We want our own cordless robotic pool cleaner, for people with small flat-bottomed pools who now push a vacuum pole around every weekend. We sell only online, 50,000 a year, at a middle price: cost matters, but one return eats the profit on several good units. What comes back is water in the electronics, boxes that arrive broken, and cleaners put together wrongly after emptying. The customer drops it in, leaves it alone, fishes it out with the hook on an ordinary pool pole (the hook needs a clear opening of 80 x 80 mm) and empties it without tools.

It should handle pools up to 50 square metres and 2.5 m deep, with slopes up to 15 degrees, in chlorinated or salted water up to 28 °C. I want 50 minutes on a charge, about 16 m/min, and 8 cubic metres of water an hour through something that holds back grit over 180 micron. It has to be IP68, and under 4 kg dry. Whatever people lift it by must take 90 N, because it comes up full of water. A standard 12 mm test finger mustn't reach anything that a motor turns. It has to charge from the adapter we already buy: 12.6 V, 1 A, with a 5.5 x 2.1 mm plug. The carton can't exceed 450 x 450 x 250 mm and has to survive a drop from 0.8 m. The customer can do up a couple of screws at home, no more.

The maker is an injection moulder. They run tools with side slides but no unscrewing or collapsing cores, and they assemble by hand, with no plastic welding.

---

**One pump stream, two jobs**

The robot has to move water and move itself. Driven wheels need gearing, another sealed shaft and grip, and a body that weighs only a few newtons under water has little grip on a 15 degree slope. The pumped water has to leave anyway, so I throw it out near the top as a jet and let the wheels run free.

To reverse, I could use one pump and a diverter. That saves a motor and two shaft seals, but the diverter has to be shifted at every wall, by an actuator or a trip mechanism. I take two pumps, 62 mm apart, each with its own outlet, and run one at a time. The idle outlet needs a flap that seats properly, or the running pump sucks unfiltered water back through it.

The 12.6 V adapter means three lithium cells in series. With 2.6 Ah at 11.1 V that is 29 Wh, or 58 minutes at 30 W. A 540-size motor at 4,500 rpm and 0.045 N m gives 21 W at the shaft, which suits an impeller mounted directly on it. With 22 mm pitch and about 1,780 mm² between hub and tips, the impeller would pass 10.5 m³/h without slip. Against the screen and ducts I expect about 6, to be tested. Power rises with the cube of flow, so 8 m³/h needs (8/6)³ = 2.4 times as much, about 70 W, and the pack would last 25 minutes. Twice the cells would almost restore the time, but the motors would grow too, and their heat with them. I keep the run time and miss the flow.

**Finding the wall**

A bumper switch needs a moving part at both ends. Motor current hardly changes when a jet-driven body stops. But people need a handle, and a tall one trails in the water. At 16 m/min the dynamic pressure is 36 Pa; on 0.0114 m², with a drag coefficient of about 1.3, that gives 0.53 N at 150 mm, or about 80 N mm. Two stainless weights below the pivots, 1.5 N together under water on a 32 mm arm, give up to 47 N mm the other way, less what the handle itself weighs. So on a level floor the handle lies over against its stop at 35 degrees while the robot runs, and rises when it stops. A magnet beside the weight then works a Hall switch through the wall of the dry housing, 18 mm away, and the other pump starts, by firmware that isn't in the model yet. No shaft or lead crosses the wall for this.

**Three pieces for the customer**

The robot splits into an upper unit with everything electric, a flat screen, and a chassis that catches the dirt. Batteries in the chassis would sit lower, but their leads would cross a joint that is opened after every run. Instead the dry housing hangs from the upper unit into a round chimney in the chassis, open below, so button and charge socket are reached from underneath.

The screen is 180 micron polyester cloth moulded into a PP frame; it rinses flat, where a bag has to be turned out. A 3 mm foam ring squeezed to 2 mm seals its rim. Two latches arch over the main wheels and clamp the stack. Upper unit and screen fit either way round, which removes one way to reassemble it wrongly.

**Staying on the floor, and covering it**

The dry housing holds air, so two 5 mm stainless plates go on the chassis floor. They total 64 cm³, which is 4.4 N under water, out of about 5.5 N that I estimate for the whole robot. Without them it would barely sit. For the same reason the large pockets of the shell have air vents: slots beside the top panel, 5 mm holes above the steering wells and 6 mm holes in the ballast covers.

The robot rocks on its 90 mm main wheels. A small steering wheel at each end hangs 1 mm clear of the floor, and the high jet presses the leading end down onto its wheel. Each can be set up to 20 degrees either way, which gives a turning radius of 139/tan 20° = 380 mm. Set differently, they make the outward and return tracks differ.

Two inlets, each 62 mm wide, lie at opposite corners, and slanted wiper lips hand the dirt between them to the trailing inlet. The swath is 240 mm, so 50 minutes at 16 m/min sweeps 192 m², nearly four times the pool.

**Keeping water out**

A magnetic coupling would avoid rubbing seals, but it adds two magnet rings and a thin can to each pump. At this price I use two lip seals on each 3.175 mm shaft, with grease between them. One stepped bore in the lid centres both seals and the motor's pilot. Seal wear is the price of that choice, and stays open: if the life test fails, the coupling must replace them.

The lid carries a 3 mm O-ring in a 2.4 mm radial gap. At 2.5 m the water presses on the lid with about 270 N, which pushes it onto the housing; ribs 10 mm deep stiffen it. Each motor is screwed to a 1.5 mm aluminium plate under the lid, which the pumped water sweeps. The loss is 9 W for half the time; at an estimated 5 K/W the motor reaches about 50 °C in 28 °C water.

**Pieces and tools**

At 50,000 a year nearly every shape is injection moulded, with walls mostly of 2 to 2.5 mm, drafted faces and slides for cross holes. The layout repeats when turned by half a turn, so latches, wheels, ducts, pivots and forks are identical pairs from one tool each.

Dome, skirt and chassis are ABS. Latches, pivots and forks are acetal, because they spring or rub. The handle is polycarbonate, and the battery housing flame-retardant PC-ABS. Metal in the pool water is stainless, mostly 316, apart from the handle's two epoxy-coated magnets. Thread-forming screws and snap hooks replace welds. Motors, seals, cells, switch and socket are bought.

**Building and opening it**

The dry unit is built and leak-tested first: motors on their plates, seals in the lid, then pack and board in the housing. Its leads all stay inside. A peg lets it into the skirt one way only, and four screws hold both outlet ducts and the dry unit. Pivots, flaps and dome follow.

The handle plugs in last, with two screws, so it can travel loose. The customer opens two latches without tools. For a new battery, six screws from below release the housing with the dome still on: a job for service, not the customer.

**Check against the brief**

- Run time: met on paper when new, 58 minutes at 30 W. At 80% capacity the pack gives 46, so it needs 2.9 Ah cells.
- Flow: missed, about 6 m³/h against 8. Will you accept 6, or pay for larger motors, twice the cells and a larger, better cooled housing? That could take the mass past 4 kg, and the run time would still end just short of 50 minutes.
- Filtering: to be tested. The cloth is 180 micron. Left bare, the two 3 mm drain holes below the handle's weights would let a little unfiltered water past it, so a 12 mm patch of the same cloth is glued over each before the pivots go in, with (12 - 3)/2 = 4.5 mm of glued rim all round. The rest is to be tested: the foam and the idle flap must seal, and so must the joint between the screen's collar and the dry housing, which meet face to face without a gasket.
- Speed and 15 degree slope: to be tested. The slope takes 5.5 N x sin 15° = 1.4 N, against a jet that I estimate at 3 N. Uphill the handle leans only 24 degrees, at 6 mT; the Hall switch resets below 7. If it misses walls there, the weights must be lighter.
- Coverage of 50 m²: enough swept area; the actual track is to be tested. The inlets end 52 mm short of the body's ends, so dirt against a wall is a weak spot; if it stays there, the inlets must move outward.
- IP68 at 2.5 m: to be tested, on every unit for leaks and on samples for seal life.
- Mass: not shown. The specification says 3.6 kg against 4; the pieces have to be summed and a robot weighed.
- Lifting with 90 N: met by hand calculation with the hook at the top of the bow; with it caught to one side, which loads one bearing more, the parts below hold by the same sums, and the whole is to be tested there. At the top each side takes 45 N, plus 30 N from the foam on the latch: its legs, 8.5 mm outside the hinge, see about 19 MPa, the pivot journals 6 MPa and the middle of the bow, as a simple beam, 3 MPa. Caught to one side, the hook could put up to 90 N on one of the caps over the handle's bearings. At 2.5 mm, with screws 25 mm apart, that cap would see 54 MPa if its arch is treated as a flat strip, against about 40 MPa for ABS. So the caps are 4 mm thick from screw to screw, with the screws 27 mm apart to clear the arch: 54 x 27/25 x (2.5/4)² = 23 MPa. The arch stays nearly 1 mm clear of the dome. A latch and a journal that took the whole load would see 31 and 12 MPa, against about 60 MPa for acetal.
- Hook opening: met, 111 mm high with the handle upright and about 100 mm with it laid over, and 148 mm wide.
- Test finger: met on paper. Gaps just under 10 mm would stop it, but a small child's finger is thinner: the child probes of IEC 61032 measure 8.6 and 5.6 mm. So six vanes in each duct and 56 fins round the pump inlets narrow the gaps to under 5 mm, which keeps those probes off the blades too. The water runs about a fifth faster between six vanes than between the three that would stop an adult's finger; what that takes off the 6 m³/h has to be measured.
- Adapter: met, with a sealed socket of that size.
- Carton: met. Without its handle the body is 354 x 344 x 170 mm, which leaves 48 mm at each side; the handle, 16 mm thick, lies flat on top, leaving 64 mm of height for padding. The 0.8 m drop is to be tested.
- Reassembly: open. Upside down, the screen's collar lands on the chimney, but nothing stops the latches closing without a screen; a stop has to be added.
- Pool water: to be tested. Chlorine attacks acetal and salt can pit 316 under screw heads, so both need a long soak under load.
- Cost: not costed. The second motor and its seals are the first place to look.

Trapped air is the other weak spot. With so little weight under water, a blocked vent costs wheel contact, so sinking has to be tried with dirty vents.

design.py (build123d, millimetres) builds the pieces and their assembly, and ends with product, the parts list, where each made piece names the folder of its shop programs. Its other words: bodies: what moves as one, the first standing still; joins: how the copies of a body hold; joints: a tree, each at 0 in the pose drawn; after: joints that move first; holds_by: the pair that keeps a setting, or hand, or load; stops: copies that meet at the end of a range; rolls: how it runs on the floor; cables: drawn only; order: each copy with the way it comes from, and how far; show: about six seconds of the product at work; comes_out: pulls right out; along: threaded on before the wire is fixed; limbs: a latch, tab or flap that bends as part of its piece; yearly: how many are made in a year; spec: the ratings, loads, sizes and flows of such a product; drives: what moves each axis. Part 1 of 3:

FILE: design.py
"""Cordless jet-driven pool cleaner: upper unit with two pumps, filter screen and wheeled chassis.

X runs through the main wheels, Y along the travel. Mouldings that follow the shell are built about the
middle of the floor, in the place of their +X or +Y copy.
"""
import functools
import math

from build123d import *


WALL, THIN, DRAFT = 2.5, 2.0, 1.0  # shells, small mouldings, degrees

# Outlines are eight arcs: half width, half length, corner radius, radius of the sides, radius of the ends
DOME_PLAN = (153, 158.5, 61, 900, 750)
SKIRT_PLAN = (169.5, 172, 76, 900, 750)
TRAY_PLAN = (149.5, 159, 65, 900, 750)
HUMP_PLAN = (70, 118, 46, 900, 750)  # the deck's roof over the power unit

# Dome
DOME_Z, CREASE_Z = 78, 87  # lower edge, and top of the upright rim
SHOULDER = [(96, 149.5, 149.5, 59), (105, 145, 140.5, 57), (115, 138.5, 129, 55), (125, 130.5, 115, 53), (135, 120.5, 97, 49),
            (143, 110, 77, 43), (149, 99, 56, 35), (154, 85, 35, 24), (157, 69, 18, 13)]  # height, half width, half length, corner
BAND_TOP, BAND_R, BAND_X, CROWN_R = 170, 196, 67, 500  # raised band along the travel
RECESS_TOP, RECESS_R, RECESS_X, RECESS_Y = 166, 190, 47.5, 133  # sunk field in the band
CHANNEL_X, CHANNEL_TOP, CHANNEL_R, CHANNEL_FALL = 101, 146, 310, 8  # troughs beside the band
SLOT_X, SLOT_Y = (82.5, 100), 42  # slots for the handle's pivots
PANEL_X, PANEL_Y, PANEL_T = 45.8, 45, 1.8
HOOK_Y, HOOK_W, HOOK_Z = 26, 7, 153.5  # the panel's snap hooks
CROWN_VENT_X, CROWN_VENT_Y = (44.5, 47.2), 16  # air vents at the bottom of the panel's side seams
LATTICE_Y, LATTICE_PITCH, LATTICE_CELLS = 53.5, 11.2, 8  # raised diamonds at both ends of the panel
WINDOW_X, WINDOW_Y = 20, (68, 108)  # outlets
FLAP_Y, KNUCKLE_R, FLAP_OPEN = 71.8, 4.6, 70
CURL_Z = 2.8  # the flap's curl ends this far above its hinge line, out of the jet's way
DOME_SCREWS = [(126, 80), (84, 128)]

# Skirt and its deck
SKIRT_Z, DECK_Z, HUMP_Z = 44.5, 90, 118.5
SHELF_Z, SHELF_R, SKIRT_DRAFT = 73.5, 6.5, 2.5
SIDE_X, NOTCH_R, ARCH_R, OPENING_R = 168, 58, 53.5, 48  # flat sides with their humps over the wheels
CATCH_X, CATCH_Y, BARB_Y, CATCH_LIFT = (157.8, 160.8), 13, 7, 9  # slot for the latch's barb; degrees that its tongue bends
SEAT_X, SEAT_RAMP = 161.5, [(164.5, 0.4), (SIDE_X + 4, 3.7)]  # the hump falls away outward (x, fall), so the closing latch draws it down
RIM_SEAL_T, RIM_SEAL_W, RIM_SQUEEZE = 3, 3.2, 1  # foam under the skirt's sealing rib
RIB_INSET, RIB_BAY, RIB_RING = 4.8, (133.1, 49.2), 33.1  # middle of that rib: along the rim, round the wheels and the steering wells
RING_VENT_D, RING_VENT_Y = 5, 110.5  # air vent at the top of each ring round a steering well, outside the seal
POCKET_X, POCKET_Y, POCKET_Z, PLINTH_Z = (71, 104), 40, 74, 110  # room for the counterweights
PATCH_D = 12  # cloth over the pocket's drain hole

# Handle and its pivots
PIVOT_Z, SWING, HANDLE_LEAN = 126, 35, 4
FOOT_Z, FOOT_X, HANDLE_DEPTH = 158, (83.3, 99.3), 16
BOW_OUT = [(0, 329), (33, 326), (59, 317.5), (81, 299), (92, 277), (97.5, 244), (100, 203), (99.3, FOOT_Z + 2)]
BOW_IN = [(0, 281), (33, 277.5), (59, 268.5), (74, 255), (82, 233), (87, 203), (88.5, 180), (87.5, FOOT_Z + 2)]
RIB_FIRST, RIB_PITCH, RIB_COUNT = 369, 32.7, 9  # ribs at 45 degrees, by where they cross the middle
LEG_X, LEG_SCREW_Z, HEAD_Y, TONGUE = sum(FOOT_X) / 2, 151, 8, (5.6, 5.5, 141)  # tongue: half width, half depth, tip
FLARE_Z = (164.5, 172)  # each leg widens inward to its foot
JOURNAL_D, CAP_X, CAP_Y, CAP_T, ROOF_SIZE = 12, 109, 13.5, 4, (47, 120)  # one cap can take all 90 N, if the hook catches to one side
WEIGHT_D, WEIGHT_L, WEIGHT_ARM, WEIGHT_X, MAGNET_X = 25, 22, 32, 79.5, 74.4
MAGNET_D, BAR_Y, WEIGHT_PLAY = 15, WEIGHT_D / 2 - 0.4, 0.35

# Chassis
FLOOR_Z, FILTER_Z = 12, 66
WHEEL_R, WHEEL_X, TYRE_T, TREAD_GROOVES = 45, (152.5, 177), 4, 24
FLANGE_Z = WHEEL_R
WELL_X, WELL_R, AXLE_D = (140, 164.4), 47.3, 6
STEP_X, STEP, NOSE_X, NOSE = 100, 3.5, 27, 1.2  # steps in the end walls
CHIMNEY_R = 60.5  # the power unit hangs in it
CHIMNEY_VENT = (8, 2)  # width and depth of the air vent in its rim
STEER_Y, STEER_R, STEER_ROOF, STEER_TOP, STEER, PEG_R = 139, 31, 42.5, 62, 20, 14
CASTOR_R, CASTOR_W = 18, 12
CASTOR_Z = CASTOR_R + 1  # the robot rocks on its main axle, and only the leading wheel steers
LATCH_X, LATCH_Z, LATCH_R, LATCH_T, LATCH_OPEN, EYE_Y = 161.3, 19, (50.3, 62), 3, 90, 58
TAB_TIP, TAB_FLARE = (160, 113), 0.6  # x, z of the latch's finger tab; slope of its sides
EYE_D, HOOD_X, HOOD_END_Z = 4.2, 158.5, 76
LOBE_D, LOBE_AT, HOOD_RIB = 10, (48.5, 79), 32  # round lugs at the hood's ends (y, z); degrees from the top to its ribs
INLET_X, INLET_HALF, INLET_SCREW = 89, 31, (17, 104)
FLAP_T, FLAP_SQUEEZED, SPACER_D = 1.5, 1.2, 5.4  # inlet flap, and the spacers under its strip
AXLE_HOLE, CAP_HOOKS, CAP_HOOK_W = AXLE_D + 0.15, (0, 120, 240), 6
THROAT = [(120, FLOOR_Z), (110, 42), (98.8, 42), (79, 28), (78, FLOOR_Z)]  # y, z
BALLAST_X, BALLAST_Y, BALLAST_T, BALLAST_SCREW, COVER_Z = (70, 132), 52, 5, 92, 25.5
BALLAST_CORNER, BALLAST_HOLE = 6, 8.5
COVER_VENT_D, COVER_VENT_X, COVER_VENT_PITCH, COVER_NOTCH = 6, 118, 41, (8, 1.5)  # air leaves by the holes, water enters by the notches
DRAIN_AT, SCREEN_D, SCREEN_T, SCREEN_Z = (-92, 100), 44, 3, 20.5  # strainer gasket for a G1 1/2 union
WIPER_AT, WIPER_HALF, WIPER_SKEW = (24.5, 88.5), 33, 35
FRAME_REST_Y = 18
FRAME_DIMPLES = [(128.5, 0), (0, 101.5), (123, 127)]  # in the top of the filter's rim
FILTER_T, FILTER_RIM, FILTER_RIB_Y, MESH_T, MESH_LAP, COLLAR_R, COLLAR_Z = 2.5, 11, 29, 0.3, 4, (60, 68), 74

# Power unit
CASE_Z, CASE_R, LID_Z, LUG_R, LUGS = 18, 57.7, 100, 67.5, range(30, 360, 60)
FEET_Z, FEET_R, FEET_GAP = 10, 55.5, 24  # the upper unit stands on these when it is put down
PUMP_Y, SHROUD_R, SHROUD_TOP, POST_X = 31, 25, 122, 36
DUCT_ROOF, ELBOW_R = 151, 26  # the duct turns the water toward its flap
RAMP_Y, RAMP_TOP = (76, 103.5), 131  # the deck rises to the outlet's lip
PEG_AT, PEG_D, KEY_W = (-46, 0), 4.4, 3  # the peg clocks the lid to the skirt, the key the housing to the lid
PLATE_T, PLATE_X, PLATE_Y, PLATE_CORNER = 1.5, 24, (-29, 19), 6  # about the motor's shaft
PLATE_SCREWS = [(x, y) for x in (20, -20) for y in (13, -23)]
MOTOR_D, MOTOR_L, MOTOR_Z, SHAFT_D, SHAFT_FLAT, MOTOR_HOLES = 36, 50, LID_Z - PLATE_T, 3.175, 1.2, 12.5
PILOT_D, PILOT_H = 13, 4.5
EAR_T, LID_RIB_X, LID_RIB_H, FORK_Y = 3, 25.7, 10, 34
GUARD_R, GUARD_FINS = (55.5, 62), 56  # finger guard round the pumps' inlets, close enough for a small child's finger
VANES, VANE_PITCH = 6, 6.2  # finger guard in the ducts, as close
IMPELLER_Z, IMPELLER_H, IMPELLER_R, PITCH, BLADES = 116, 11, 24.2, 22, 3
BLADE_Z, BLADE_EDGE = 4, 0.8  # middle of the blades above the hub's foot; land on their edges
BLADE_SECTIONS = [(3, 2.8, 2.3), (7.5, 6.2, 1.9), (13, 8.6, 1.5), (19, 9.6, 1.3), (25, 9.6, 1.2)]  # from the axis, half width, thickness
SEAL_D, SEAL_H, SEAL_Z = 10, 4, MOTOR_Z + PILOT_H + 0.8  # seat to DIN 3760: the seal brings its own oversize
PACK_X, PACK_Y, PACK_H = (27, 47), 28, 72.5
BOARD_X, BOARD_SIZE, BOARD_T = -37.6, (74, 64), 1.6
BOARD_Z = CASE_Z + WALL + BOARD_SIZE[1] / 2
SOCKET_AT, LAMP_AT, ELECTRODES, HALL_X, HALL_Z = (-21, -36), (-21, 36), [(-22, -17), (-22, 17)], -54.5, 88
ELECTRODE_D, ELECTRODE_BOSS, TERMINAL_ARM = 4, 5, 7
STRAP_L, STRAP_BOSS = 33, (6, 3)  # from the socket to the screw that keeps its plug; diameter and height of that boss
TETHER_AT = (SOCKET_AT[0] + STRAP_L, SOCKET_AT[1])
PLUGS = {"pack": (0, -22), "front pump": (-6.5, 23.5), "rear pump": (6.5, 23.5), "button": (27, 5), "charge": (-28, 25),
         "lamp": (28.5, 25), "electrodes": (-18, 25), "hall": (18.7, 21.5)}  # middles of the board's sockets


# ---------------------------------------------------------------- construction helpers
BOTH = (1, -1)
QUARTERS = [(1, 1), (-1, 1), (-1, -1), (1, -1)]
CUT, KEEP = Mode.SUBTRACT, Mode.INTERSECT


def lean(height, angle=DRAFT):
    return height * math.tan(math.radians(angle))


def polar(r, angle):
    return r * math.cos(math.radians(angle)), r * math.sin(math.radians(angle))


def turned(shape):
    """The shape and its twin at the other end of the robot."""
    return [shape, shape.rotate(Axis.Z, 180)]


def fourfold(shape):
    return turned(shape) + turned(shape.mirror(Plane.XZ))


def outline(plan, z, inset=0.0):
    """Eight tangent arcs at height z."""
    a, b, r, side, end = plan
    s, e = Vector(a - side, 0), Vector(0, b - end)
    gap, way = (e - s).length, (e - s).normalized()
    run = ((side - r) ** 2 - (end - r) ** 2 + gap ** 2) / (2 * gap)
    centre = s + way * run + Vector(-way.Y, way.X) * math.sqrt((side - r) ** 2 - run ** 2)
    u, v = (centre - s).normalized(), (centre - e).normalized()
    p, m, q = (centre + w * (r - inset) for w in (u, (u + v).normalized(), v))
    at = lambda w, i, j: (i * w.X, j * w.Y, z)
    edges = []
    for i in BOTH:
        edges += [Edge.make_three_point_arc(at(p, i, -i), (i * (a - inset), 0, z), at(p, i, i)),
                  Edge.make_three_point_arc(at(p, i, i), at(m, i, i), at(q, i, i)),
                  Edge.make_three_point_arc(at(q, i, i), (0, i * (b - inset), z), at(q, -i, i)),
                  Edge.make_three_point_arc(at(q, -i, i), at(m, -i, i), at(p, -i, i))]
    return Wire(edges)


def stack(plan, rows):
    """A drafted solid through rows of (height, inset)."""
    return Solid.make_loft([outline(plan, z, inset) for z, inset in rows], ruled=True)


def spun(profile, at=(0, 0, 0)):
    """A round solid about Z from its (radius, height) corners."""
    face = Face(Wire.make_polygon([(r, 0, z) for r, z in profile]))
    return Solid.revolve(face, 360, Axis.Z).translate(at)


def post(d, z0, z1, at=(0, 0), draft=DRAFT):
    """A round post or core pin of diameter d at z0 that narrows toward z1."""
    return spun([(0, z0), (d / 2, z0), (d / 2 - lean(abs(z1 - z0), draft), z1), (0, z1)], (*at, 0))


def rod(d, start, end):
    way = Vector(end) - Vector(start)
    return Solid.make_cylinder(d / 2, way.length, Plane(start, z_dir=way))


def oblong(x, y, z, r=0.0):
    """A level rectangle from x[0] to x[1] and y[0] to y[1], with round corners."""
    wire = Wire.make_polygon([(x[0], y[0], z), (x[1], y[0], z), (x[1], y[1], z), (x[0], y[1], z)])
    return Face(wire).fillet_2d(r, wire.vertices()).outer_wire() if r else wire


def pad(x, y, z0, z1, r=0.0, draft=DRAFT):
    """A block with its full size at z0 that narrows toward z1."""
    t = lean(abs(z1 - z0), draft)
    return Solid.make_loft([oblong(x, y, z0, r), oblong((x[0] + t, x[1] - t), (y[0] + t, y[1] - t), z1, r and r - t)], ruled=True)


def brick(x, y, z):
    return Solid.make_box(x[1] - x[0], y[1] - y[0], z[1] - z[0], Plane((x[0], y[0], z[0])))


def pm(half, middle=0.0):
    return middle - half, middle + half


def ruled(*polygons):
    return Solid.make_loft([Wire.make_polygon(p) for p in polygons], ruled=True)


def prism(points, way):
    return Solid.extrude(Face(Wire.make_polygon(points)), way)


def crown(top, radius, inset=0.0):
    """All that lies under a surface curved by radius along the travel and by CROWN_R across it."""
    axis_z = top - CROWN_R
    spots = [(0, -y, top - radius + z) for y, z in (polar(radius - inset, 25 + 130 * k / 26) for k in range(27))]
    arc, (_, y, z) = Edge.make_spline(spots), spots[-1]
    face = Face(Wire([arc, *Wire.make_polygon([(0, y, z), (0, y, -20), (0, -y, -20), (0, -y, z)], close=False).edges()]))
    axis = Axis((0, 0, axis_z), (0, 1, 0))
    return Solid.revolve(face.rotate(axis, -16), 32, axis)


def recess_z(x, y, inset=0.0):
    """Height of the floor of the dome's recess."""
    ring = CROWN_R - RECESS_R + math.sqrt((RECESS_R - inset) ** 2 - y * y)
    return RECESS_TOP - CROWN_R + math.sqrt(ring * ring - x * x)


def on_recess(x, y, turn=0.0):
    """A place on that floor, with Z square to it."""
    z = recess_z(x, y)
    normal = Vector(z - recess_z(x + 0.01, y), z - recess_z(x, y + 0.01), 0.01).normalized()
    return Location(Plane((x, y, z), x_dir=Vector(0, 1, 0).cross(normal), z_dir=normal)) * Rot(0, 0, turn)


def about_x(profile, z=WHEEL_R):
    """A round solid about a line along X at height z, from its (x, radius) corners."""
    return spun([(r, x) for x, r in profile]).rotate(Axis.Y, 90).translate((0, 0, z))


def barrel(r, x0, x1, z=WHEEL_R, draft=0.0):
    return about_x([(x0, 0), (x0, r), (x1, r - lean(abs(x1 - x0), draft)), (x1, 0)], z)


def side_pad(y, z, x0, x1, r=0.0):
    """A block drawn along X, with its full size at x0."""
    return pad((-z[1], -z[0]), y, x0, x1, r).rotate(Axis.Y, 90)


def sleeve(d, bore, z0, z1, at=(0, 0), draft=DRAFT):
    """A tube that thins from z0 toward z1."""
    t = lean(abs(z1 - z0), draft)
    return spun([(bore / 2, z0), (d / 2, z0), (d / 2 - t, z1), (bore / 2 + t, z1)], (*at, 0))


def pilot(d, z0, z1, at):
    """The cored hole for a thread-forming screw of size d, with its lead-in at z0."""
    way = math.copysign(1, z1 - z0)
    return spun([(0, z0), (0.5 * d, z0), (0.42 * d, z0 + 0.5 * way), (0.42 * d - lean(abs(z1 - z0), 0.55), z1), (0, z1)], (*at, 0))


def corners(x, y):
    return [(i * x, j * y) for i, j in QUARTERS]


# ---------------------------------------------------------------- upper unit: dome, panel, flaps
@functools.cache
def dome_body(inset):
    """The solid under the dome's outside (inset 0) or under its inside (inset WALL)."""
    a, b, r, side, end = DOME_PLAN
    rim = lean(CREASE_Z - DOME_Z, 3)
    rows = [(CREASE_Z, a - rim, b - rim, r - rim), *SHOULDER]
    sections = [outline(DOME_PLAN, CREASE_Z - 0.25 * inset, rim + inset)]
    for k, (z, x, y, corner) in enumerate(rows[1:], 1):
        below, above = rows[k - 1], rows[min(k + 1, len(rows) - 1)]
        rise = above[0] - below[0]
        slopes = [math.atan2(below[i] - above[i], rise) for i in (1, 2)]
        drop = inset * math.sin(sum(slopes) / 2)
        dx, dy = ((inset - drop * math.sin(s)) / math.cos(s) for s in slopes)
        sections.append(outline((x - dx, y - dy, corner - (dx + dy) / 2, side * y / b, end * x / a), z - drop))
    base = DOME_Z - (3 if inset else 0)
    wall = lambda top: stack(DOME_PLAN, [(base, inset + lean(base - DOME_Z, 3)), (top, inset + lean(top - DOME_Z, 3))])
    with BuildPart() as channel:  # shallow trough beside the band, in which the handle's slots lie
        with BuildSketch(Plane.XZ):
            x0, x1, top = BAND_X - 10, CHANNEL_X + 0.9 * inset, CHANNEL_TOP - inset
            Polygon((x0, top + lean(x1 - x0, CHANNEL_FALL)), (x1, top), (x1 + lean(25, 20), top + 25), (x0, top + 25), align=None)
        revolve(axis=Axis((0, 0, CHANNEL_TOP - CHANNEL_R), (1, 0, 0)))
    with BuildPart() as band:
        add(crown(BAND_TOP, BAND_R, inset))
        foot, head = BAND_X + 3 - inset, BAND_X - inset
        add(prism([(-foot, -190, 60), (foot, -190, 60), (head, -190, BAND_TOP), (-head, -190, BAND_TOP)], (0, 380, 0)), mode=KEEP)
        if not inset:
            fillet(band.edges().sort_by(Axis.Z)[-2:], 2.5)
        add(wall(BAND_TOP + 5), mode=KEEP)
    with BuildPart() as recess:
        add(pad(pm(RECESS_X + inset), pm(RECESS_Y + inset + 1), BAND_TOP + 5, 100, r=7 + inset))
        add(crown(RECESS_TOP, RECESS_R, inset), mode=CUT)
    with BuildPart() as body:
        add(Solid.make_loft(sections))
        add(wall(CREASE_Z - 0.25 * inset))
        add(turned(channel.part.solid()), mode=CUT)
        add(band.part)
        add(recess.part, mode=CUT)
        if not inset:  # soft edge all round the recess
            fillet([e for e in body.edges(Select.LAST) if 0 < (p := e @ 0.5).Z - recess_z(p.X, p.Y) - 3 and abs(p.X) < RECESS_X
                    and abs(p.Y) < RECESS_Y + 1 and e.length > 8 and abs((e % 0.5).Z) < 0.9], 1.5)
    return body.part


def window(grow):
    """The outlet's opening, with round corners at its lower end."""
    with BuildPart() as p:
        with BuildSketch(Plane.XY.offset(110)):
            with Locations((0, WINDOW_Y[1] + grow)):
                RectangleRounded(2 * (WINDOW_X + grow), 60, 3 + grow, align=(Align.CENTER, Align.MAX))
        extrude(amount=60)
        add(brick(pm(30), (WINDOW_Y[0] - grow, 130), (100, 180)), mode=KEEP)
    return p.part.solid()


def flap_axis_z():
    return recess_z(0, FLAP_Y, KNUCKLE_R)


def hook_holes():
    return [brick(pm(1.4, x), pm(HOOK_W / 2 + 0.3, y), (150, 175)) for x, y in corners(PANEL_X - 1.3, HOOK_Y)]


def make_dome():
    bar = pad(pm(3.1), pm(0.75), -0.5, 0.6, draft=20)
    lattice = [on_recess((k - (LATTICE_CELLS - 1) / 2 + i / 4) * LATTICE_PITCH, LATTICE_Y + j * LATTICE_PITCH * 0.29, 49 * i * j) * bar
               for k in range(LATTICE_CELLS) for i, j in QUARTERS]
    link = pad(pm(3.6), pm(0.55), -0.5, 0.35, draft=20)
    lattice += [on_recess((k - LATTICE_CELLS / 2) * LATTICE_PITCH, LATTICE_Y) * link for k in range(1, LATTICE_CELLS)]
    spots = [c for x, y in DOME_SCREWS for c in corners(x, y)]
    with BuildPart() as bosses:
        add([post(7, DECK_Z, 135, at, -0.7) for at in spots])
        add(dome_body(WALL / 2), mode=KEEP)
    with BuildPart() as holes:
        add([pilot(3.5, DECK_Z, 135, at) for at in spots])
        add(dome_body(WALL + 0.5), mode=KEEP)
    with BuildPart() as p:
        add(dome_body(0))
        add(dome_body(WALL), mode=CUT)
        add(bosses.part)
        add(holes.part, mode=CUT)
        lug = pad((PANEL_X + 0.1, PANEL_X + 1.7), pm(HOOK_W / 2 + 0.3, HOOK_Y), recess_z(PANEL_X, HOOK_Y, 1.5), HOOK_Z, draft=0.6)
        add(fourfold(lug))  # the panel's hooks catch under these
        add(turned(barrel(NOTCH_R, 128, 170)), mode=CUT)  # arches over the wheels
        add(turned(brick(SLOT_X, pm(SLOT_Y), (130, 170))) + turned(window(0)) + hook_holes(), mode=CUT)
        add(turned(brick(CROWN_VENT_X, pm(CROWN_VENT_Y), (HOOK_Z, BAND_TOP))), mode=CUT)
        add([s for b in lattice for s in turned(b)])
    return p.part


def make_top_panel():
    with BuildPart() as p:
        add(crown(RECESS_TOP, RECESS_R, -PANEL_T))
        add(crown(RECESS_TOP, RECESS_R), mode=CUT)
        add(brick(pm(PANEL_X), pm(PANEL_Y), (140, 180)), mode=KEEP)
        x = PANEL_X
        under, root = HOOK_Z - 0.05, recess_z(x, HOOK_Y) + 1
        hook = [(x - 1.5, root), (x, root), (x + 0.1, under), (x + 0.8, under), (x + 0.8, under - 0.5), (x - 0.3, under - 3), (x - 1.2, under - 3)]
        add(fourfold(ruled(*([(u, HOOK_Y + j * (HOOK_W / 2 - lean(root - z)), z) for u, z in hook] for j in BOTH))))
    return p.part


def curl_relief():
    """The room under the flap's curl, between the cheeks that carry its pins."""
    z = flap_axis_z()
    return pad(pm(WINDOW_X - 2.9), (60, FLAP_Y + 2), z - 1, z + CURL_Z, draft=3)


def make_outlet_flap():
    z, half = flap_axis_z(), WINDOW_X - 0.4
    along = lambda r, x0, x1: rod(2 * r, (x0, FLAP_Y, z), (x1, FLAP_Y, z))
    tangent_y = FLAP_Y + KNUCKLE_R * FLAP_Y / RECESS_R
    bead = (tangent_y + 1.1, recess_z(0, tangent_y + 1.1))
    with BuildPart() as curl:  # the upper edge curls round the hinge line
        add(along(KNUCKLE_R - 0.25, -half, half))
        add(curl_relief(), mode=CUT)
        add(pad(pm(half), (60, tangent_y - 0.3), z, 160, draft=0.6), mode=KEEP)
    with BuildPart() as p:
        add(crown(RECESS_TOP, RECESS_R))
        add(crown(RECESS_TOP, RECESS_R, WALL), mode=CUT)
        add(window(-0.4), mode=KEEP)
        add(pad(pm(half), (50, 130), z + KNUCKLE_R, 120, draft=0.6), mode=KEEP)
        add(on_recess(0, WINDOW_Y[1] - 0.5) * brick(pm(30), (0, 20), pm(10)), mode=CUT)  # square lower edge, which swings clear
        add(brick(pm(30), (60, tangent_y - 0.5), (120, 170)), mode=CUT)
        add(curl.part)
        add(rod(2.4, (0.2 - half, *bead), (half - 0.2, *bead)))  # this bead meets the dome when the flap is open
        add([along(1.5, i * (half - 2.5), i * (half + 3.4)) for i in BOTH])
    return p.part


# ---------------------------------------------------------------- upper unit: skirt, ducts, handle
def outlet_ramp(inset):
    """The floor of an outlet duct, which sends the jet out low over the dome."""
    (y0, y1), base = RAMP_Y, HUMP_Z - 2 * WALL
    slope = math.atan2(RAMP_TOP - HUMP_Z, y1 - y0)
    top = lambda y: HUMP_Z + (y - y0) * math.tan(slope) - inset / math.cos(slope)
    wedge = prism([(-30, y, z) for y, z in ((y0 - 20, top(y0 - 20)), (y1 + 5, top(y0 - 20)), (y1 + 5, top(y1 + 5)))], (60, 0, 0))
    return wedge & pad(pm(WINDOW_X + 0.6 - inset), (y0 - 20, y1 - inset), base, RAMP_TOP)


@functools.cache
def skirt_body(inset):
    """The solid under the skirt's outside (inset 0) or under its inside (inset WALL)."""
    base, shelf = SKIRT_Z - (3 if inset else 0), SHELF_Z - inset
    arch = [(133 + inset, 0), (133.6 + inset, NOTCH_R - 0.3 - inset), (DOME_PLAN[0] - inset / 3, NOTCH_R - 0.3 - inset),
            (157.5 - inset / 3, ARCH_R - inset), (SEAT_X, ARCH_R - inset),
            *((x, ARCH_R - inset - fall * (1 - inset / WALL)) for x, fall in SEAT_RAMP), (SIDE_X + 4, 0)]
    face = lambda z: SIDE_X - inset - lean(z - SKIRT_Z, 0.6)
    with BuildPart() as body:
        extrude(Face(outline(SKIRT_PLAN, base, inset + lean(base - SKIRT_Z, SKIRT_DRAFT))), amount=shelf - base, taper=SKIRT_DRAFT)
        if inset:
            chamfer(body.faces().sort_by(Axis.Z)[-1].edges(), 2.8)
        else:
            fillet(body.faces().sort_by(Axis.Z)[-1].edges(), SHELF_R)
        add(stack(DOME_PLAN, [(shelf - 1, 0.6 * inset - 5), (DOME_Z - inset, 0.6 * inset - 1.2)]))
        add(stack(DOME_PLAN, [(SHELF_Z - 5, 2.4 + inset), (DOME_Z + 5 - inset / 2, 3.2 + inset), (DECK_Z - inset, 11 + inset / 2)]))
        add(stack(HUMP_PLAN, [(DECK_Z - 5, inset), (HUMP_Z - inset, 2 + inset)]))
        add(turned(outlet_ramp(inset)))
        add(turned(about_x(arch) & brick(pm(200), pm(80), (SKIRT_Z + 4, 200))))
        add(turned(prism([(face(30), -80, 30), (190, -80, 30), (190, -80, 110), (face(110), -80, 110)], (0, 160, 0))), mode=CUT)
        add(turned(pad((POCKET_X[1] - 3, 126 - inset), pm(24 - inset), DECK_Z - 5, PLINTH_Z - inset, r=6 - inset)))
        pocket = pad((POCKET_X[0] - inset - 0.6, POCKET_X[1] + inset + 0.6), pm(POCKET_Y + inset + 0.6), PLINTH_Z + 1, POCKET_Z - inset, r=4 + inset)
        add(turned(pocket), mode=CUT)
    return body.part


def make_skirt():
    tip, top, half = FILTER_Z + FILTER_T + RIM_SEAL_T - RIM_SQUEEZE, DOME_Z + 4.5, 1.1
    stop_y = WEIGHT_ARM * math.sin(math.radians(SWING)) + WEIGHT_D / 2 + THIN + 0.45
    bay_x, bay_y = RIB_BAY
    with BuildPart() as notches:  # walls round the filter's four notches
        add(turned(pad((bay_x - half - 0.2, 170), pm(bay_y + half + 0.2), DECK_Z, tip, draft=0.6)))
        add(turned(pad((bay_x + half, 175), pm(bay_y - half), tip, DECK_Z, draft=0.6)), mode=CUT)
        add(turned(sleeve(2 * (RIB_RING + half + 0.45), 2 * (RIB_RING - half - 0.45), HUMP_Z, tip, (0, STEER_Y), 0.55)))
        add(stack(DOME_PLAN, [(tip, RIB_INSET - 0.4), (HUMP_Z, RIB_INSET - 0.4)]), mode=KEEP)
        add(skirt_body(WALL / 2), mode=KEEP)
    with BuildPart() as rib:
        add(stack(DOME_PLAN, [(tip, RIB_INSET - half), (top, RIB_INSET - half - 0.25)]))
        add(stack(DOME_PLAN, [(tip, RIB_INSET + half), (top, RIB_INSET + half + 0.2)]), mode=CUT)
        add(turned(brick((120, 170), pm(bay_y - 0.4), (60, 90))), mode=CUT)
        add(notches.part)
    with BuildPart() as stand:  # lower half of a handle bearing
        add([post(8, PLINTH_Z - 1, PIVOT_Z, (CAP_X, j * CAP_Y)) for j in BOTH])
        add(pad(pm(1.6, CAP_X), pm(CAP_Y - 2), PLINTH_Z - 1, PIVOT_Z))
        add(barrel(JOURNAL_D / 2 + 0.15, CAP_X - 5, CAP_X + 5, PIVOT_Z), mode=CUT)
    with BuildPart() as p:
        add(skirt_body(0))
        add(skirt_body(WALL), mode=CUT)
        add(rib.part)
        add(turned(barrel(OPENING_R, 160, 175)), mode=CUT)
        add(turned(brick(CATCH_X, pm(CATCH_Y), (90, 110))), mode=CUT)
        add(turned(stand.part.solid()))
        add([pilot(3.5, PIVOT_Z, PLINTH_Z, at) for at in corners(CAP_X, CAP_Y)], mode=CUT)
        stop = [(stop_y - 0.45, POCKET_Z - 1), (POCKET_Y + 1, POCKET_Z - 1), (POCKET_Y + 1, DECK_Z - 1), (POCKET_Y + 14, DECK_Z - 1),
                (stop_y + 3, 104), (stop_y + 0.1, 104)]
        for x in pm(5, LEG_X):  # two stop ribs at each end of each counterweight's swing
            add(fourfold(ruled(*([(x + i * (1.1 - lean(z - POCKET_Z, 0.6)), y, z) for y, z in stop] for i in BOTH))))
        add(turned(rod(3, (LEG_X, 0, POCKET_Z), (LEG_X, 0, POCKET_Z - WALL))), mode=CUT)  # drains the pocket
        add(turned(rod(RING_VENT_D, (0, RING_VENT_Y, HUMP_Z), (0, RING_VENT_Y, HUMP_Z - WALL))), mode=CUT)
        add(turned(post(2 * SHROUD_R + 4.6, HUMP_Z - 1, SHROUD_TOP, (0, PUMP_Y))))  # pump shrouds with a bell mouth
        bore = [(0, HUMP_Z - WALL), (SHROUD_R + 1, HUMP_Z - WALL), (SHROUD_R, HUMP_Z - WALL / 2), (SHROUD_R + 0.2, SHROUD_TOP), (0, SHROUD_TOP)]
        add(turned(spun(bore, (0, PUMP_Y, 0))), mode=CUT)
        add([rod(3.9, (x, y, HUMP_Z), (x, y, HUMP_Z - WALL)) for x, y in corners(POST_X, PUMP_Y)], mode=CUT)
        add([rod(3.9, (*c, DECK_Z), (*c, DECK_Z - WALL)) for x, y in DOME_SCREWS for c in corners(x, y)], mode=CUT)
        add(rod(PEG_D, (*PEG_AT, HUMP_Z), (*PEG_AT, HUMP_Z - WALL)), mode=CUT)  # the power unit fits one way only
    return p.part


def rib_outline(inset):
    """The room inside the middle line of the skirt's sealing rib, moved in by inset."""
    with BuildSketch() as s:
        add(Face(outline(DOME_PLAN, 0, RIB_INSET + inset)))
        with GridLocations(2 * (RIB_BAY[0] + 20), 0, 2, 1):
            Rectangle(40 + 2 * inset, 2 * (RIB_BAY[1] + inset), mode=CUT)
        with GridLocations(0, 2 * STEER_Y, 1, 2):
            Circle(RIB_RING + inset, mode=CUT)
    return s.sketch


def make_rim_seal():  # soft self-adhesive EPDM sponge: squeezed by a third, it loads each latch with 30 N
    with BuildPart() as p:
        extrude(rib_outline(-RIM_SEAL_W / 2), amount=RIM_SEAL_T, dir=(0, 0, 1))
        extrude(rib_outline(RIM_SEAL_W / 2), amount=RIM_SEAL_T, dir=(0, 0, 1), mode=CUT)
    return p.part


def duct_body(inset, z0):
    """The solid inside a pump's outlet duct: an elbow round the shroud, then narrowing to the flap under a level roof."""
    def plan(z):
        t = inset + lean(z - HUMP_Z)
        r, half, end = SHROUD_R + 5 - t, WINDOW_X + THIN + 1 - t, WINDOW_Y[1] - 2 - t
        x, y = polar(r, 12)
        side = [(x, PUMP_Y + y, z), (half, WINDOW_Y[0] - 3, z), (half, end, z)]
        line = Wire.make_polygon(side + [(-u, v, z) for u, v, _ in side[::-1]], close=False)
        return Wire([*line.edges(), Edge.make_three_point_arc(line @ 1, (0, PUMP_Y - r, z), line @ 0)])
    with BuildPart() as body:
        with BuildSketch(Plane.YZ):
            with Locations((inset, DUCT_ROOF - inset)):
                RectangleRounded(160, 100, ELBOW_R - inset, align=(Align.MIN, Align.MAX))
        extrude(amount=POST_X, both=True)
        add(Solid.make_loft([plan(z0), plan(BAND_TOP)], ruled=True), mode=KEEP)
        add(crown(RECESS_TOP, RECESS_R, WALL + 0.1 + inset), mode=KEEP)
    return body.part.solid()


def duct_mouth():
    return duct_body(THIN, HUMP_Z - 1).translate((0, 0, 4)) & brick(pm(30), (FLAP_Y - KNUCKLE_R - 1, 120), (HUMP_Z, 180))


def pin_seats():
    """Open seats in the duct's walls for the flap's pins; the dome closes them."""
    z = flap_axis_z()
    with BuildPart() as p:
        with BuildSketch(Plane.YZ):
            with Locations((FLAP_Y, z)):
                Circle(1.7)
            Polygon((FLAP_Y - 1.7, z), (FLAP_Y + 1.7, z), (FLAP_Y + 1.9, z + 8), (FLAP_Y - 1.9, z + 8), align=None)
        extrude(amount=30, both=True)
    return p.part


def make_outlet_duct():
    with BuildPart() as vanes:  # keep a finger from the impeller, and take the swirl out of the jet
        for x in [(k - (VANES - 1) / 2) * VANE_PITCH for k in range(VANES)]:
            add(pad(pm(1.2, x), (PUMP_Y + SHROUD_R + 3.3, FLAP_Y - KNUCKLE_R - 1.4), RECESS_TOP - 4, HUMP_Z + 0.3, draft=0.55))
            add(pad(pm(1.2, x), (PUMP_Y + 17, PUMP_Y + SHROUD_R + 6), RECESS_TOP - 4, SHROUD_TOP + 1.5, draft=0.55))
        add(duct_body(THIN / 2, HUMP_Z), mode=KEEP)
    with BuildPart() as p:
        add(duct_body(0, HUMP_Z))
        with BuildSketch(Plane.XY.offset(HUMP_Z)):
            with Locations((0, PUMP_Y)):
                SlotCenterToCenter(2 * POST_X, 11)
                with GridLocations(2 * POST_X, 0, 2, 1):
                    Circle(1.95, mode=CUT)
        extrude(amount=WALL)
        add(duct_body(THIN, HUMP_Z - 1), mode=CUT)
        add(duct_mouth(), mode=CUT)
        add(vanes.part)
        add(pin_seats(), mode=CUT)
    return p.part


def bow_edge(points, y, shift):
    """One edge of the handle's arch, moved outward by shift."""
    spline = Edge.make_spline([Vector(-x, y, z) for x, z in points[:0:-1]] + [Vector(x, y, z) for x, z in points])
    spots = [(spline.position_at(k / 32), spline.tangent_at(k / 32)) for k in range(33)]
    moved = [p + Vector(-t.Z, 0, t.X) * shift for p, t in spots]
    moved[0].Z = moved[-1].Z = points[-1][1]
    return Edge.make_spline(moved, parameters=list(range(33)))


def bow_strip(outer, inner, depth):
    """A band of the arch between two edges (points, shift), drafted to both sides of its middle plane."""
    sections = []
    for y in (-depth / 2, 0, depth / 2):
        a, b = bow_edge(outer[0], y, outer[1] - lean(abs(y), 1.5)), bow_edge(inner[0], y, inner[1] + lean(abs(y), 1.5))
        sections.append(Wire([a, Edge.make_line(a @ 1, b @ 1), b, Edge.make_line(b @ 0, a @ 0)]))
    return Solid.make_loft(sections, ruled=True)


def flat_pad(x, z, depth):
    """A block drafted to both sides of the plane y = 0."""
    half = pad(x, z, 0, depth / 2).rotate(Axis.X, 90)
    return half + half.mirror(Plane.XZ)


def make_handle():
    half, depth, tip = TONGUE
    with BuildPart() as ribs:
        with BuildSketch(Plane.XZ):
            with Locations([Location((0, RIB_FIRST - k * RIB_PITCH), 45) for k in range(RIB_COUNT)]):
                Rectangle(320, 1.3)
        extrude(amount=3.8, both=True)
        add(bow_strip((BOW_OUT, -0.7), (BOW_IN, 0.7), 12), mode=KEEP)
        add(brick(pm(110), pm(10), (FOOT_Z, FOOT_Z + 12)), mode=CUT)
    with BuildPart() as foot:
        add(flat_pad(FOOT_X, (FOOT_Z, FOOT_Z + WALL), 2 * HEAD_Y))
        add(flat_pad(pm(half, LEG_X), (tip, FOOT_Z + 1), 2 * depth))
        with BuildSketch(Plane.XZ):  # narrow slots core the tongue above and below its screw, and leave three full ribs to take the bending
            with Locations([(x, z) for x in pm(2.1, LEG_X) for z in (tip + 4.4, FOOT_Z - 2)]):
                SlotOverall(4, 1.6, rotation=90)
        cores = extrude(amount=depth, both=True, taper=-0.6, mode=Mode.PRIVATE) - brick(pm(200), pm(1.2), (0, 200))
        add(cores, mode=CUT)
        x, (low, high) = FOOT_X[0] + 0.2, FLARE_Z
        for inward, amount in ((2.2, HEAD_Y - 1.5), (6, 1.2)):  # the flare's wall, and the web behind it
            with BuildSketch(Plane.XZ):
                Polygon((x, FOOT_Z + 1), (x + inward, FOOT_Z + 1), (x + inward, low - 0.7), (x + 6.8, high - 0.7), (x + 5, high), (x, low), align=None)
            extrude(amount=amount, both=True, taper=DRAFT)
        add(rod(2.4, (LEG_X, -depth, LEG_SCREW_Z), (LEG_X, depth, LEG_SCREW_Z)), mode=CUT)
    with BuildPart() as p:
        add(bow_strip((BOW_OUT, -1), (BOW_IN, 1), 2.4))  # web
        add(bow_strip((BOW_OUT, 0), (BOW_OUT, -2.4), HANDLE_DEPTH))
        add(bow_strip((BOW_IN, 2.2), (BOW_IN, 0), 9))
        add(ribs.part)
        add(turned(foot.part.solid()))
    return p.part


def pivot_socket():
    half, depth, tip = TONGUE
    return pad(pm(half + 0.35, LEG_X), pm(depth + 0.35), FOOT_Z, tip - 0.5, draft=0.6)


def weight_window(side):
    """A window in the weight's cup, which leaves the bar at its mouth free to spring."""
    x, z = (WEIGHT_X, WEIGHT_X + WEIGHT_L + WEIGHT_PLAY), PIVOT_Z - WEIGHT_ARM
    return ruled(*([(x[0], side * y, z - h), (x[1], side * y, z - h), (x[1], side * y, z + h), (x[0], side * y, z + h)] for y,
                   h in ((BAR_Y - 1, 5), (60, 5.8))))


def make_pivot():
    """Carries one leg of the handle above its journal, and below it the weight that rights the handle."""
    x0, x1 = FOOT_X
    bob, r, end = PIVOT_Z - WEIGHT_ARM, WEIGHT_D / 2 + THIN + 0.5, WEIGHT_X + WEIGHT_L + WEIGHT_PLAY + 1.45
    with BuildPart() as p:
        add(side_pad(pm(HEAD_Y), (bob, FOOT_Z), x0, x1))
        add(side_pad(pm(HEAD_Y - WALL), (bob + r, TONGUE[2] - 3), x1, x0 + WALL), mode=CUT)
        add(about_x([(MAGNET_X - 1.8, 0), (MAGNET_X - 1.8, MAGNET_D / 2 + 2), (WEIGHT_X - THIN, MAGNET_D / 2 + 2.1), (WEIGHT_X - THIN, r - 0.1),
                     (x0, r), (end, r - 0.3), (end, 0)], bob))
        shoulder = CAP_X - 5.3
        add(about_x([(x0, 0), (x0, 7.5), (shoulder, 7.2), (shoulder, JOURNAL_D / 2), (CAP_X + 4.5, JOURNAL_D / 2 - 0.13),
                     (CAP_X + 5, JOURNAL_D / 2 - 0.6), (CAP_X + 5, 0)], PIVOT_Z))
        add(barrel(4, CAP_X + 5, x0 + WALL, PIVOT_Z, 0.6), mode=CUT)
        add(barrel(WEIGHT_D / 2 + 0.3, end, WEIGHT_X, bob, 0.65), mode=CUT)
        for j in BOTH:  # the weight snaps in behind two bars, and shuts the magnet in
            bar = [(end - 1.5, WEIGHT_D / 2 + 1), (end - 1.5, BAR_Y), (end - 1.1, BAR_Y), (end, WEIGHT_D / 2 + 0.2), (end, WEIGHT_D / 2 + 1)]
            add(prism([(x, j * y, bob - 4.5) for x, y in bar], (0, 0, 9)))
            add(weight_window(j), mode=CUT)
        add(barrel(MAGNET_D / 2 + 0.15, WEIGHT_X, MAGNET_X, bob, 0.7), mode=CUT)
        add(rod(8, (LEG_X, -HEAD_Y - 1, LEG_SCREW_Z), (LEG_X, HEAD_Y + 1, LEG_SCREW_Z)))
        add(pivot_socket(), mode=CUT)
        add(rod(3.2, (LEG_X, -10, LEG_SCREW_Z), (LEG_X, 10, LEG_SCREW_Z)), mode=CUT)
    return p.part


def make_counterweight():
    with BuildPart() as p:
        Cylinder(WEIGHT_D / 2, WEIGHT_L, align=(Align.CENTER, Align.CENTER, Align.MIN))
    return p.part


def make_pocket_patch():  # the filter's cloth, glued over the pocket's drain hole; the pump's suction presses it on
    with BuildPart() as p:
        Cylinder(PATCH_D / 2, MESH_T, align=(Align.CENTER, Align.CENTER, Align.MIN))
    return p.part


def make_bearing_cap():  # it also roofs the counterweight's pocket against leaves and stones
    r = JOURNAL_D / 2 + 0.15
    with BuildPart() as p:
        with BuildSketch():
            with Locations((5, 0)):
                RectangleRounded(*ROOF_SIZE, 8, align=(Align.MAX, Align.CENTER))
            with Locations((-5, 0)):
                Rectangle(CAP_X - FOOT_X[0] - 4, 2 * HEAD_Y + 10, align=(Align.MAX, Align.CENTER), mode=CUT)
        extrude(amount=WALL)
        add(pad(pm(5), pm(CAP_Y + 5), 0, CAP_T))  # thick strap from screw to screw, with its arch over the journal
        add(barrel(r + CAP_T, -5, 5, 0) & pad(pm(5), pm(20), 0, r + CAP_T + 1))
        add(barrel(r, -5, 5, 0), mode=CUT)
        add([rod(3.9, (0, j * CAP_Y, 0), (0, j * CAP_Y, CAP_T)) for j in BOTH], mode=CUT)
    return p.part


# ---------------------------------------------------------------- chassis and filter
def hull(inset, top):
    """The chassis' tub: its ends stand proud between the corners, with a shallow recess in the middle."""
    def rows(shift):
        slope = lambda z: shift + inset + lean(FLANGE_Z - z, 1.5)
        z, rim = FLOOR_Z + inset, slope(FLANGE_Z) + lean(top - FLANGE_Z, -0.6 if inset else 0.6)
        return [(z, slope(z) + 1.3 - inset / 4), (z + 1.3, slope(z + 1.3)), (FLANGE_Z, slope(FLANGE_Z)), (top, rim)]

    def slab(half, way):
        widths = [(0, half - way * 0.8), (FLANGE_Z, half), (90, half + way * (0.8 if inset else -0.8))]
        return prism([(-x, -200, z) for z, x in widths[::-1]] + [(x, -200, z) for z, x in widths], (0, 400, 0))
    with BuildPart() as ends:
        add(stack(TRAY_PLAN, rows(-STEP)))
        add(slab(STEP_X - inset, 1), mode=KEEP)
        add(slab(NOSE_X + inset, -1), mode=CUT)
    with BuildPart() as p:
        add(stack(TRAY_PLAN, rows(NOSE - STEP)) & brick(pm(NOSE_X + 10), pm(200), (0, 100)))
        add(ends.part)
        add(stack(TRAY_PLAN, rows(0)))
    return p.part


def wheel_arch(r, x0, x1, splay, flare=0.0):
    """A wheel well along X: a half round on two legs that spread by splay at the floor."""
    def section(x, r):
        low = FLOOR_Z - (0 if splay < 0 else 2)
        legs = Wire.make_polygon([(x, r, WHEEL_R), (x, r + splay, low), (x, -r - splay, low), (x, -r, WHEEL_R)], close=False)
        return Wire([*legs.edges(), Edge.make_three_point_arc((x, -r, WHEEL_R), (x, 0, WHEEL_R + r), (x, r, WHEEL_R))])
    return Solid.make_loft([section(x0, r), section(x1, r + flare)], ruled=True)


def wheel_bay(inset, x1):
    """The room for a main wheel; grown by inset it is the outside of the well within the tub."""
    x0 = WELL_X[0] - inset
    arch = wheel_arch(WELL_R + inset - 0.3, x0 - 3, x1, 0.6 if inset else 0, lean(x1 - x0 + 3, 0.6))
    return arch & prism([(x0 - 1, -60, 0), (x1, -60, 0), (x1, -60, 110), (x0 + 0.9, -60, 110)], (0, 120, 0))


def throat(inset):
    """The inlet's passage, grown by inset."""
    with BuildSketch() as s:
        Polygon(*THROAT, align=None)
        if inset:
            offset(amount=inset, kind=Kind.INTERSECTION)
    points = [edge @ 0 for edge in s.wire().order_edges()]
    return ruled(*([(INLET_X + i * (INLET_HALF + inset - lean(v.Y - FLOOR_Z, 1.5)), v.X, v.Y) for v in points] for i in BOTH))


@functools.cache
def tray_body(inset):
    """The solid inside the chassis' outside (inset 0), or the room for water and dirt (inset WALL)."""
    with BuildPart() as p:
        add(hull(inset, FILTER_Z + (2 if inset else 0)))
        add(post(2 * (CHIMNEY_R + inset + 1), FLOOR_Z - 1, FILTER_Z + 3), mode=CUT)
        well = post(2 * (STEER_R + inset), FLOOR_Z - 1, STEER_ROOF + inset, (0, STEER_Y))
        add(turned(well if inset else well & pad(pm(60), pm(TRAY_PLAN[1] - 0.4), 0, 60, draft=0.6)), mode=CUT)
        add(turned(wheel_bay(inset, 160)), mode=CUT)
        add(turned(throat(inset)), mode=CUT)
    return p.part


def hinge_relief():
    """The flange's underside is drafted away from each latch hinge."""
    ends = [(WELL_R + 1.6, 152, FLANGE_Z), (200, 150, FLANGE_Z + 1.6)]  # y, inner x, top
    return ruled(*([(x, y, FLOOR_Z - 3), (172, y, FLOOR_Z - 3), (172, y, z), (x, y, z)] for y, x, z in ends))

def make_chassis():
    floor, roof = FLOOR_Z + WALL, STEER_ROOF + WALL
    with BuildPart() as flange:  # guides the skirt
        with BuildSketch(Plane.XY.offset(FLANGE_Z)):
            add(Face(outline(SKIRT_PLAN, 0, WALL + 0.9)))
            Rectangle(400, 2 * WELL_R + 2, mode=CUT)
        extrude(amount=WALL)
        add(hull(WALL / 2, FILTER_Z), mode=CUT)
        add(fourfold(hinge_relief()), mode=CUT)
    with BuildPart() as well:
        add(wheel_arch(WELL_R + WALL - 0.1, WELL_X[0] - 3, WELL_X[1], -0.45) & brick((146, 170), pm(60), (0, FLANGE_Z)))
        add(wheel_bay(WALL, WELL_X[1]) & brick((130, 170), pm(60), (FLANGE_Z, 110)))
        lip = WELL_R + WALL + 0.7
        add(about_x([(WELL_X[1] - 2.4, 40), (WELL_X[1] - 2, lip), (WELL_X[1] - 0.3, lip), (WELL_X[1] - 0.1, 40)])
            & brick((130, 170), pm(60), (FLANGE_Z + WALL, 110)))  # bead along the well's mouth
        for j in BOTH:  # hinge boss for the latch, with the pad that stops it level
            add(post(10.4, 0, EYE_Y - 0.3 - WELL_R).rotate(Axis.X, -90 * j).translate((LATCH_X, j * WELL_R, LATCH_Z)))
            add(pad((LATCH_X - 8, LATCH_X - 4.5), sorted((-j * FLOOR_Z, -j * LATCH_Z)), 0, EYE_Y - 0.3 - WELL_R, draft=0.6).rotate(Axis.X,
                -90 * j).translate((0, j * WELL_R, 0)))
            add(rod(3.95, (LATCH_X, j * 40, LATCH_Z), (LATCH_X, j * 60, LATCH_Z)), mode=CUT)
        add(wheel_bay(0, WELL_X[1] + 1), mode=CUT)
    with BuildPart() as seat:  # ring on which the filter's end notch lies
        add(sleeve(2 * STEER_R + 3.8, 2 * STEER_R - 1.2, roof - 0.5, FILTER_Z, (0, STEER_Y), 0.7))
        add(hull(WALL / 2, FILTER_Z + 1), mode=KEEP)
    screws = [(INLET_X + i * INLET_SCREW[0], INLET_SCREW[1]) for i in BOTH]
    ledge = THROAT[1][1] + WALL
    with BuildPart() as p:
        add(tray_body(0))
        add(tray_body(WALL), mode=CUT)
        add(flange.part)
        add(turned(well.part.solid()))
        add(turned(barrel(6, WELL_X[0] - 1, WHEEL_X[0] - 0.3, draft=1)))
        gusset = [(WELL_X[0] - 1.2, 5), (WHEEL_X[0] - 1, 5), (WHEEL_X[0] - 1, 7), (WELL_X[0] - 1.2, 27)]  # x, radius
        gusset = ruled(*([(x, j * (0.9 - lean(x - WELL_X[0], 0.7)), WHEEL_R + r) for x, r in gusset] for j in BOTH))
        add([s for a in range(0, 360, 90) for s in turned(gusset.rotate(Axis((0, 0, WHEEL_R), (1, 0, 0)), a))])
        add(turned(barrel(AXLE_HOLE / 2, 130, 160)), mode=CUT)
        add(fourfold(pad((WELL_X[0] - 5.1, WELL_X[0] - 1.2), pm(1.3, FRAME_REST_Y), floor - 1, FILTER_Z, draft=0.55)))  # carry the filter's side notches
        width, depth = CHIMNEY_VENT  # opens under the mesh, and lets the water rise to the electrodes
        add(pad(pm(2 * WALL, CHIMNEY_R), pm(width / 2), FILTER_Z, FILTER_Z - depth, draft=5), mode=CUT)
        # steering wells
        add(turned(seat.part.solid()))
        add(turned(prism([(-23.5, 152, FLOOR_Z - 1), (23.5, 152, FLOOR_Z - 1), (11, 152, STEER_ROOF - 1), (-11, 152, STEER_ROOF - 1)],
                         (0, 20, 0))), mode=CUT)
        add(turned(post(15.6, roof - 1, STEER_TOP, (0, STEER_Y))))
        add(turned(post(22, roof - 0.5, roof + 2, (0, STEER_Y), 55)))  # its flared foot
        add(turned(post(8.6, STEER_ROOF, STEER_TOP, (0, STEER_Y), 0.55)), mode=CUT)
        with BuildSketch(Plane.XY.offset(STEER_ROOF)):
            for j in BOTH:
                SlotArc(Edge.make_three_point_arc(*((x, j * (STEER_Y + y)) for x,
                    y in (polar(PEG_R, a - 90) for a in (0.7 - STEER, 0, STEER - 0.7)))), 4.4)
        extrude(amount=WALL, mode=CUT)
        add([s for a in (-STEER, 0, STEER) for s in turned(Pos(0, STEER_Y) * Rot(0, 0, a) * brick(pm(0.5), (-25, -18), (roof - 0.5, roof)))],
            mode=CUT)  # setting marks
        # inlets
        add(turned(brick(pm(INLET_HALF - 3, INLET_X), (THROAT[3][0] + 1.5, THROAT[2][0] - 2), (25, 50))), mode=CUT)
        add([s for at in screws for s in turned(post(6.4, ledge - 1, ledge - 10.5, at))])
        add([s for at in screws for s in turned(pilot(2.9, ledge, ledge - 8.5, at))], mode=CUT)
        brace = [(ledge - 0.5, THROAT[1][0] + 1), (ledge - 0.5, THROAT[1][0] + 6.4), (ledge - 14, THROAT[1][0] + 6.7), (ledge - 14, THROAT[1][0] + 5)]
        for x, _ in screws:  # a small rib behind each screw
            add(turned(ruled(*([(x + i * (0.7 + lean(ledge - z)), y, z) for z, y in brace] for i in BOTH))))
        # floor: ballast bosses, drain ports under their raised screens, and the wipers' slots
        add(turned(post(8, floor - 1, COVER_Z, (BALLAST_SCREW, 0))))
        add(turned(pilot(3.5, COVER_Z, floor, (BALLAST_SCREW, 0))), mode=CUT)
        with BuildSketch(Plane.XY.offset(FLOOR_Z)):
            with Locations(DRAIN_AT, (-DRAIN_AT[0], -DRAIN_AT[1])):
                Circle(2)
                with PolarLocations(8.5, 6):
                    Circle(3)
        extrude(amount=WALL, mode=CUT)
        r, top = SCREEN_D / 2 - 0.3, SCREEN_Z + SCREEN_T + 1
        add(turned(spun([(r - 0.1, floor), (r + 2.3, floor), (r + 2.1, top), (r + 0.6, top), (r, top - 1)], (*DRAIN_AT, 0))))
        rests = [Pos(*DRAIN_AT) * Rot(0, 0, a) * pad((r - 3, r + 1), pm(0.8), floor, SCREEN_Z) for a in range(0, 360, 60)]
        add([s for rest in rests for s in turned(rest)])
        add(turned(Pos(*WIPER_AT) * Rot(0, 0, WIPER_SKEW) * pad(pm(WIPER_HALF + 0.4), pm(1.5), FLOOR_Z, floor, draft=0.6)), mode=CUT)
    return p.part


def make_latch():
    x0 = LATCH_X + LATCH_Z - FLOOR_Z
    x1, (inner, outer), top = x0 + LATCH_T, LATCH_R, WHEEL_R + ARCH_R
    with BuildPart() as hood:  # rides up the skirt's ramp on its own lead-in, and bears on the arch just past its hinge
        add(about_x([(HOOD_X, ARCH_R + 0.7), (HOOD_X, ARCH_R + 2.6), (x0, ARCH_R + 2.8), (x0, ARCH_R - 0.07), (LATCH_X - 1, ARCH_R + 0.03)]))
        add(brick((150, 180), pm(60), (HOOD_END_Z, 120)), mode=KEEP)
        add(brick((150, 180), pm(BARB_Y + 2), (HOOD_END_Z, 120)), mode=CUT)
        rib = [(x0, top + 2), (x0, WHEEL_R + outer - 1), (HOOD_X + 4, WHEEL_R + outer - 2), (HOOD_X + 1, top + 2)]
        rib = ruled(*([(x, j * (0.9 - lean(x0 - x)), z) for x, z in rib] for j in BOTH))
        for j in BOTH:
            add(rib.rotate(Axis((0, 0, WHEEL_R), (1, 0, 0)), j * HOOD_RIB))
            add(barrel(LOBE_D / 2, x0, HOOD_X - 0.2, LOBE_AT[1], DRAFT).translate((0, j * LOBE_AT[0], 0)))
    with BuildPart() as p:
        with BuildSketch(Plane.YZ.offset(x0)):
            with Locations((0, WHEEL_R)):
                Circle(outer)
                Circle(inner, mode=CUT)
                Rectangle(200, 100, align=(Align.CENTER, Align.MAX), mode=CUT)
            with Locations([(j * (inner + outer) / 2, (FLOOR_Z + WHEEL_R) / 2) for j in BOTH]):
                Rectangle(outer - inner, WHEEL_R - FLOOR_Z)
            with Locations([(j * LOBE_AT[0], LOBE_AT[1]) for j in BOTH]):
                Circle(LOBE_D / 2)
        extrude(amount=LATCH_T)
        add(side_pad(pm(BARB_Y - 0.45), (top - 10, top + 0.2 + lean(LATCH_T)), x1, x0), mode=CUT)  # window behind the barb
        add(hood.part)
        add([barrel(LOBE_D / 2 - THIN, x1, HOOD_X + THIN, LOBE_AT[1], DRAFT).translate((0, j * LOBE_AT[0], 0)) for j in BOTH], mode=CUT)
        barb, tip = CATCH_X[1] - 0.15, CATCH_X[0] + 0.2  # a springy tongue whose barb snaps into the skirt
        tongue = [(x0, top + 0.2), (barb - 0.3, top + 0.1), (tip, top + 0.5), (tip, top + 1.1), (x0, top + 1.3)]
        add(ruled(*([(x, j * (BARB_Y - lean(x0 - x)), z) for x, z in tongue] for j in BOTH)))
        add(prism([(x, 1 - BARB_Y, z) for x, z in ((barb + 0.4, top + 0.3), (barb - 0.3, top - 0.8), (barb - 0.8, top - 0.8),
            (tip, top + 0.5))], (0, 2 * BARB_Y - 2, 0)))  # its ramp runs right to the nose
        tab = [(x1, top + 4), (x1, top + 8.7), (TAB_TIP[0] + 1.5, TAB_TIP[1] + 1.5), (TAB_TIP[0], TAB_TIP[1] - 0.5), (x0, top + 7.5), (x0, top + 4)]
        add(ruled(*([(x, j * (CATCH_Y + TAB_FLARE * (TAB_TIP[1] - z)), z) for x, z in tab] for j in BOTH)))  # finger tab
        for j in BOTH:
            eye = side_pad(sorted((j * EYE_Y, j * outer)), (FLOOR_Z + 1.5, LATCH_Z + 5.5), x0, LATCH_X)
            add([eye, rod(10.6, (LATCH_X, j * (EYE_Y + 0.15), LATCH_Z), (LATCH_X, j * (outer - 0.15), LATCH_Z))])
        add(rod(EYE_D, (LATCH_X, -70, LATCH_Z), (LATCH_X, 70, LATCH_Z)), mode=CUT)
    return p.part


RIM_OUT, WHEEL_W = WHEEL_R - TYRE_T, WHEEL_X[1] - WHEEL_X[0]
WEB_Z = WHEEL_W - 7.5
RIM = [(RIM_OUT - 0.15, 3), (RIM_OUT, WEB_Z), (RIM_OUT - 0.1, WHEEL_W)]


def make_wheel():
    """Axis along Z, inner end of the hub at z = 0."""
    r, web = RIM_OUT, WEB_Z
    with BuildPart() as p:
        add(spun([(3.3, 0), (5.6, 0), (5.9, web - WALL), (r - 2.6, web - WALL), (r - 2.3, 3), *RIM, (r - 2.3, WHEEL_W), (r - 2.6, web),
                  (16.2, web), (16, WHEEL_W - 1), (14.08, WHEEL_W - 1), (14, web), (3.15, web)]))
        with BuildSketch(Plane.XY.offset(web - WALL)):  # openings between six spokes
            with PolarLocations(0, 6):
                SlotArc(Edge.make_three_point_arc(polar(28, 18), polar(28, 30), polar(28, 42)), 11)
        extrude(amount=WALL, mode=CUT)
        slot = sleeve(28, 22.6, web - WALL, web, draft=0) & brick((0, 20), pm(CAP_HOOK_W / 2 + 0.6), (0, WHEEL_W))
        add([slot.rotate(Axis.Z, a) for a in CAP_HOOKS], mode=CUT)  # for the hub cap's hooks
        add([pad((15.2, r - 1.5), pm(1), web - 1, WHEEL_W - 2).rotate(Axis.Z, a) for a in range(0, 360, 60)])
    return p.part


def make_tyre():
    with BuildPart() as p:
        add(spun([*RIM, (WHEEL_R - 1.2, WHEEL_W), (WHEEL_R - 0.2, WHEEL_W - 1), (WHEEL_R, 4), (WHEEL_R - 1, 3)]))
        with BuildSketch():
            with PolarLocations(WHEEL_R, TREAD_GROOVES, 180 / TREAD_GROOVES):
                Rectangle(2.4, 1.6)
        extrude(amount=WHEEL_W, mode=CUT)
    return p.part


def hub_cap_slits():
    return [pad((10, 20), pm(0.8, j * (CAP_HOOK_W / 2 + 0.8)), -6, 4.5).rotate(Axis.Z, a) for a in CAP_HOOKS for j in BOTH]


def make_hub_cap():
    """Its skirt stands on the wheel's web at z = 0; three hooks catch behind the web."""
    catch = -WALL - 0.1
    with BuildPart() as p:
        add(spun([(0, 7.5), (8, 7.3), (13, 6.7), (13.85, 5.8), (13.95, catch), (14.55, catch), (14.55, catch - 0.4), (13.5, -5), (12.7, -5),
                  (12.2, 4.8), (8, 5.4), (0, 5.6)]))
        add(hub_cap_slits(), mode=CUT)
        with BuildSketch():
            Circle(20)
            with PolarLocations(12, len(CAP_HOOKS)):
                Rectangle(10, CAP_HOOK_W + 1.6, mode=CUT)
        extrude(amount=-6, mode=CUT)
    return p.part


AXLE_HEAD_X = WHEEL_X[1] - 7.2
CLIP_X = WELL_X[0] - WALL - 0.4
AXLE_L = AXLE_HEAD_X - CLIP_X + 3
AXLE_BLANK = [(0, 2), (4.6, 2), (5, 1.6), (5, 0), (AXLE_D / 2, 0), (AXLE_D / 2, 0.5 - AXLE_L), (AXLE_D / 2 - 0.5, -AXLE_L), (0, -AXLE_L)]
AXLE_GROOVE = (5, CLIP_X - AXLE_HEAD_X - 0.75, CLIP_X - AXLE_HEAD_X)  # for DIN 6799 5


def make_axle():
    with BuildPart() as p:
        add(spun(AXLE_BLANK))
        add(sleeve(AXLE_D + 2, *AXLE_GROOVE, draft=0), mode=CUT)
    return p.part
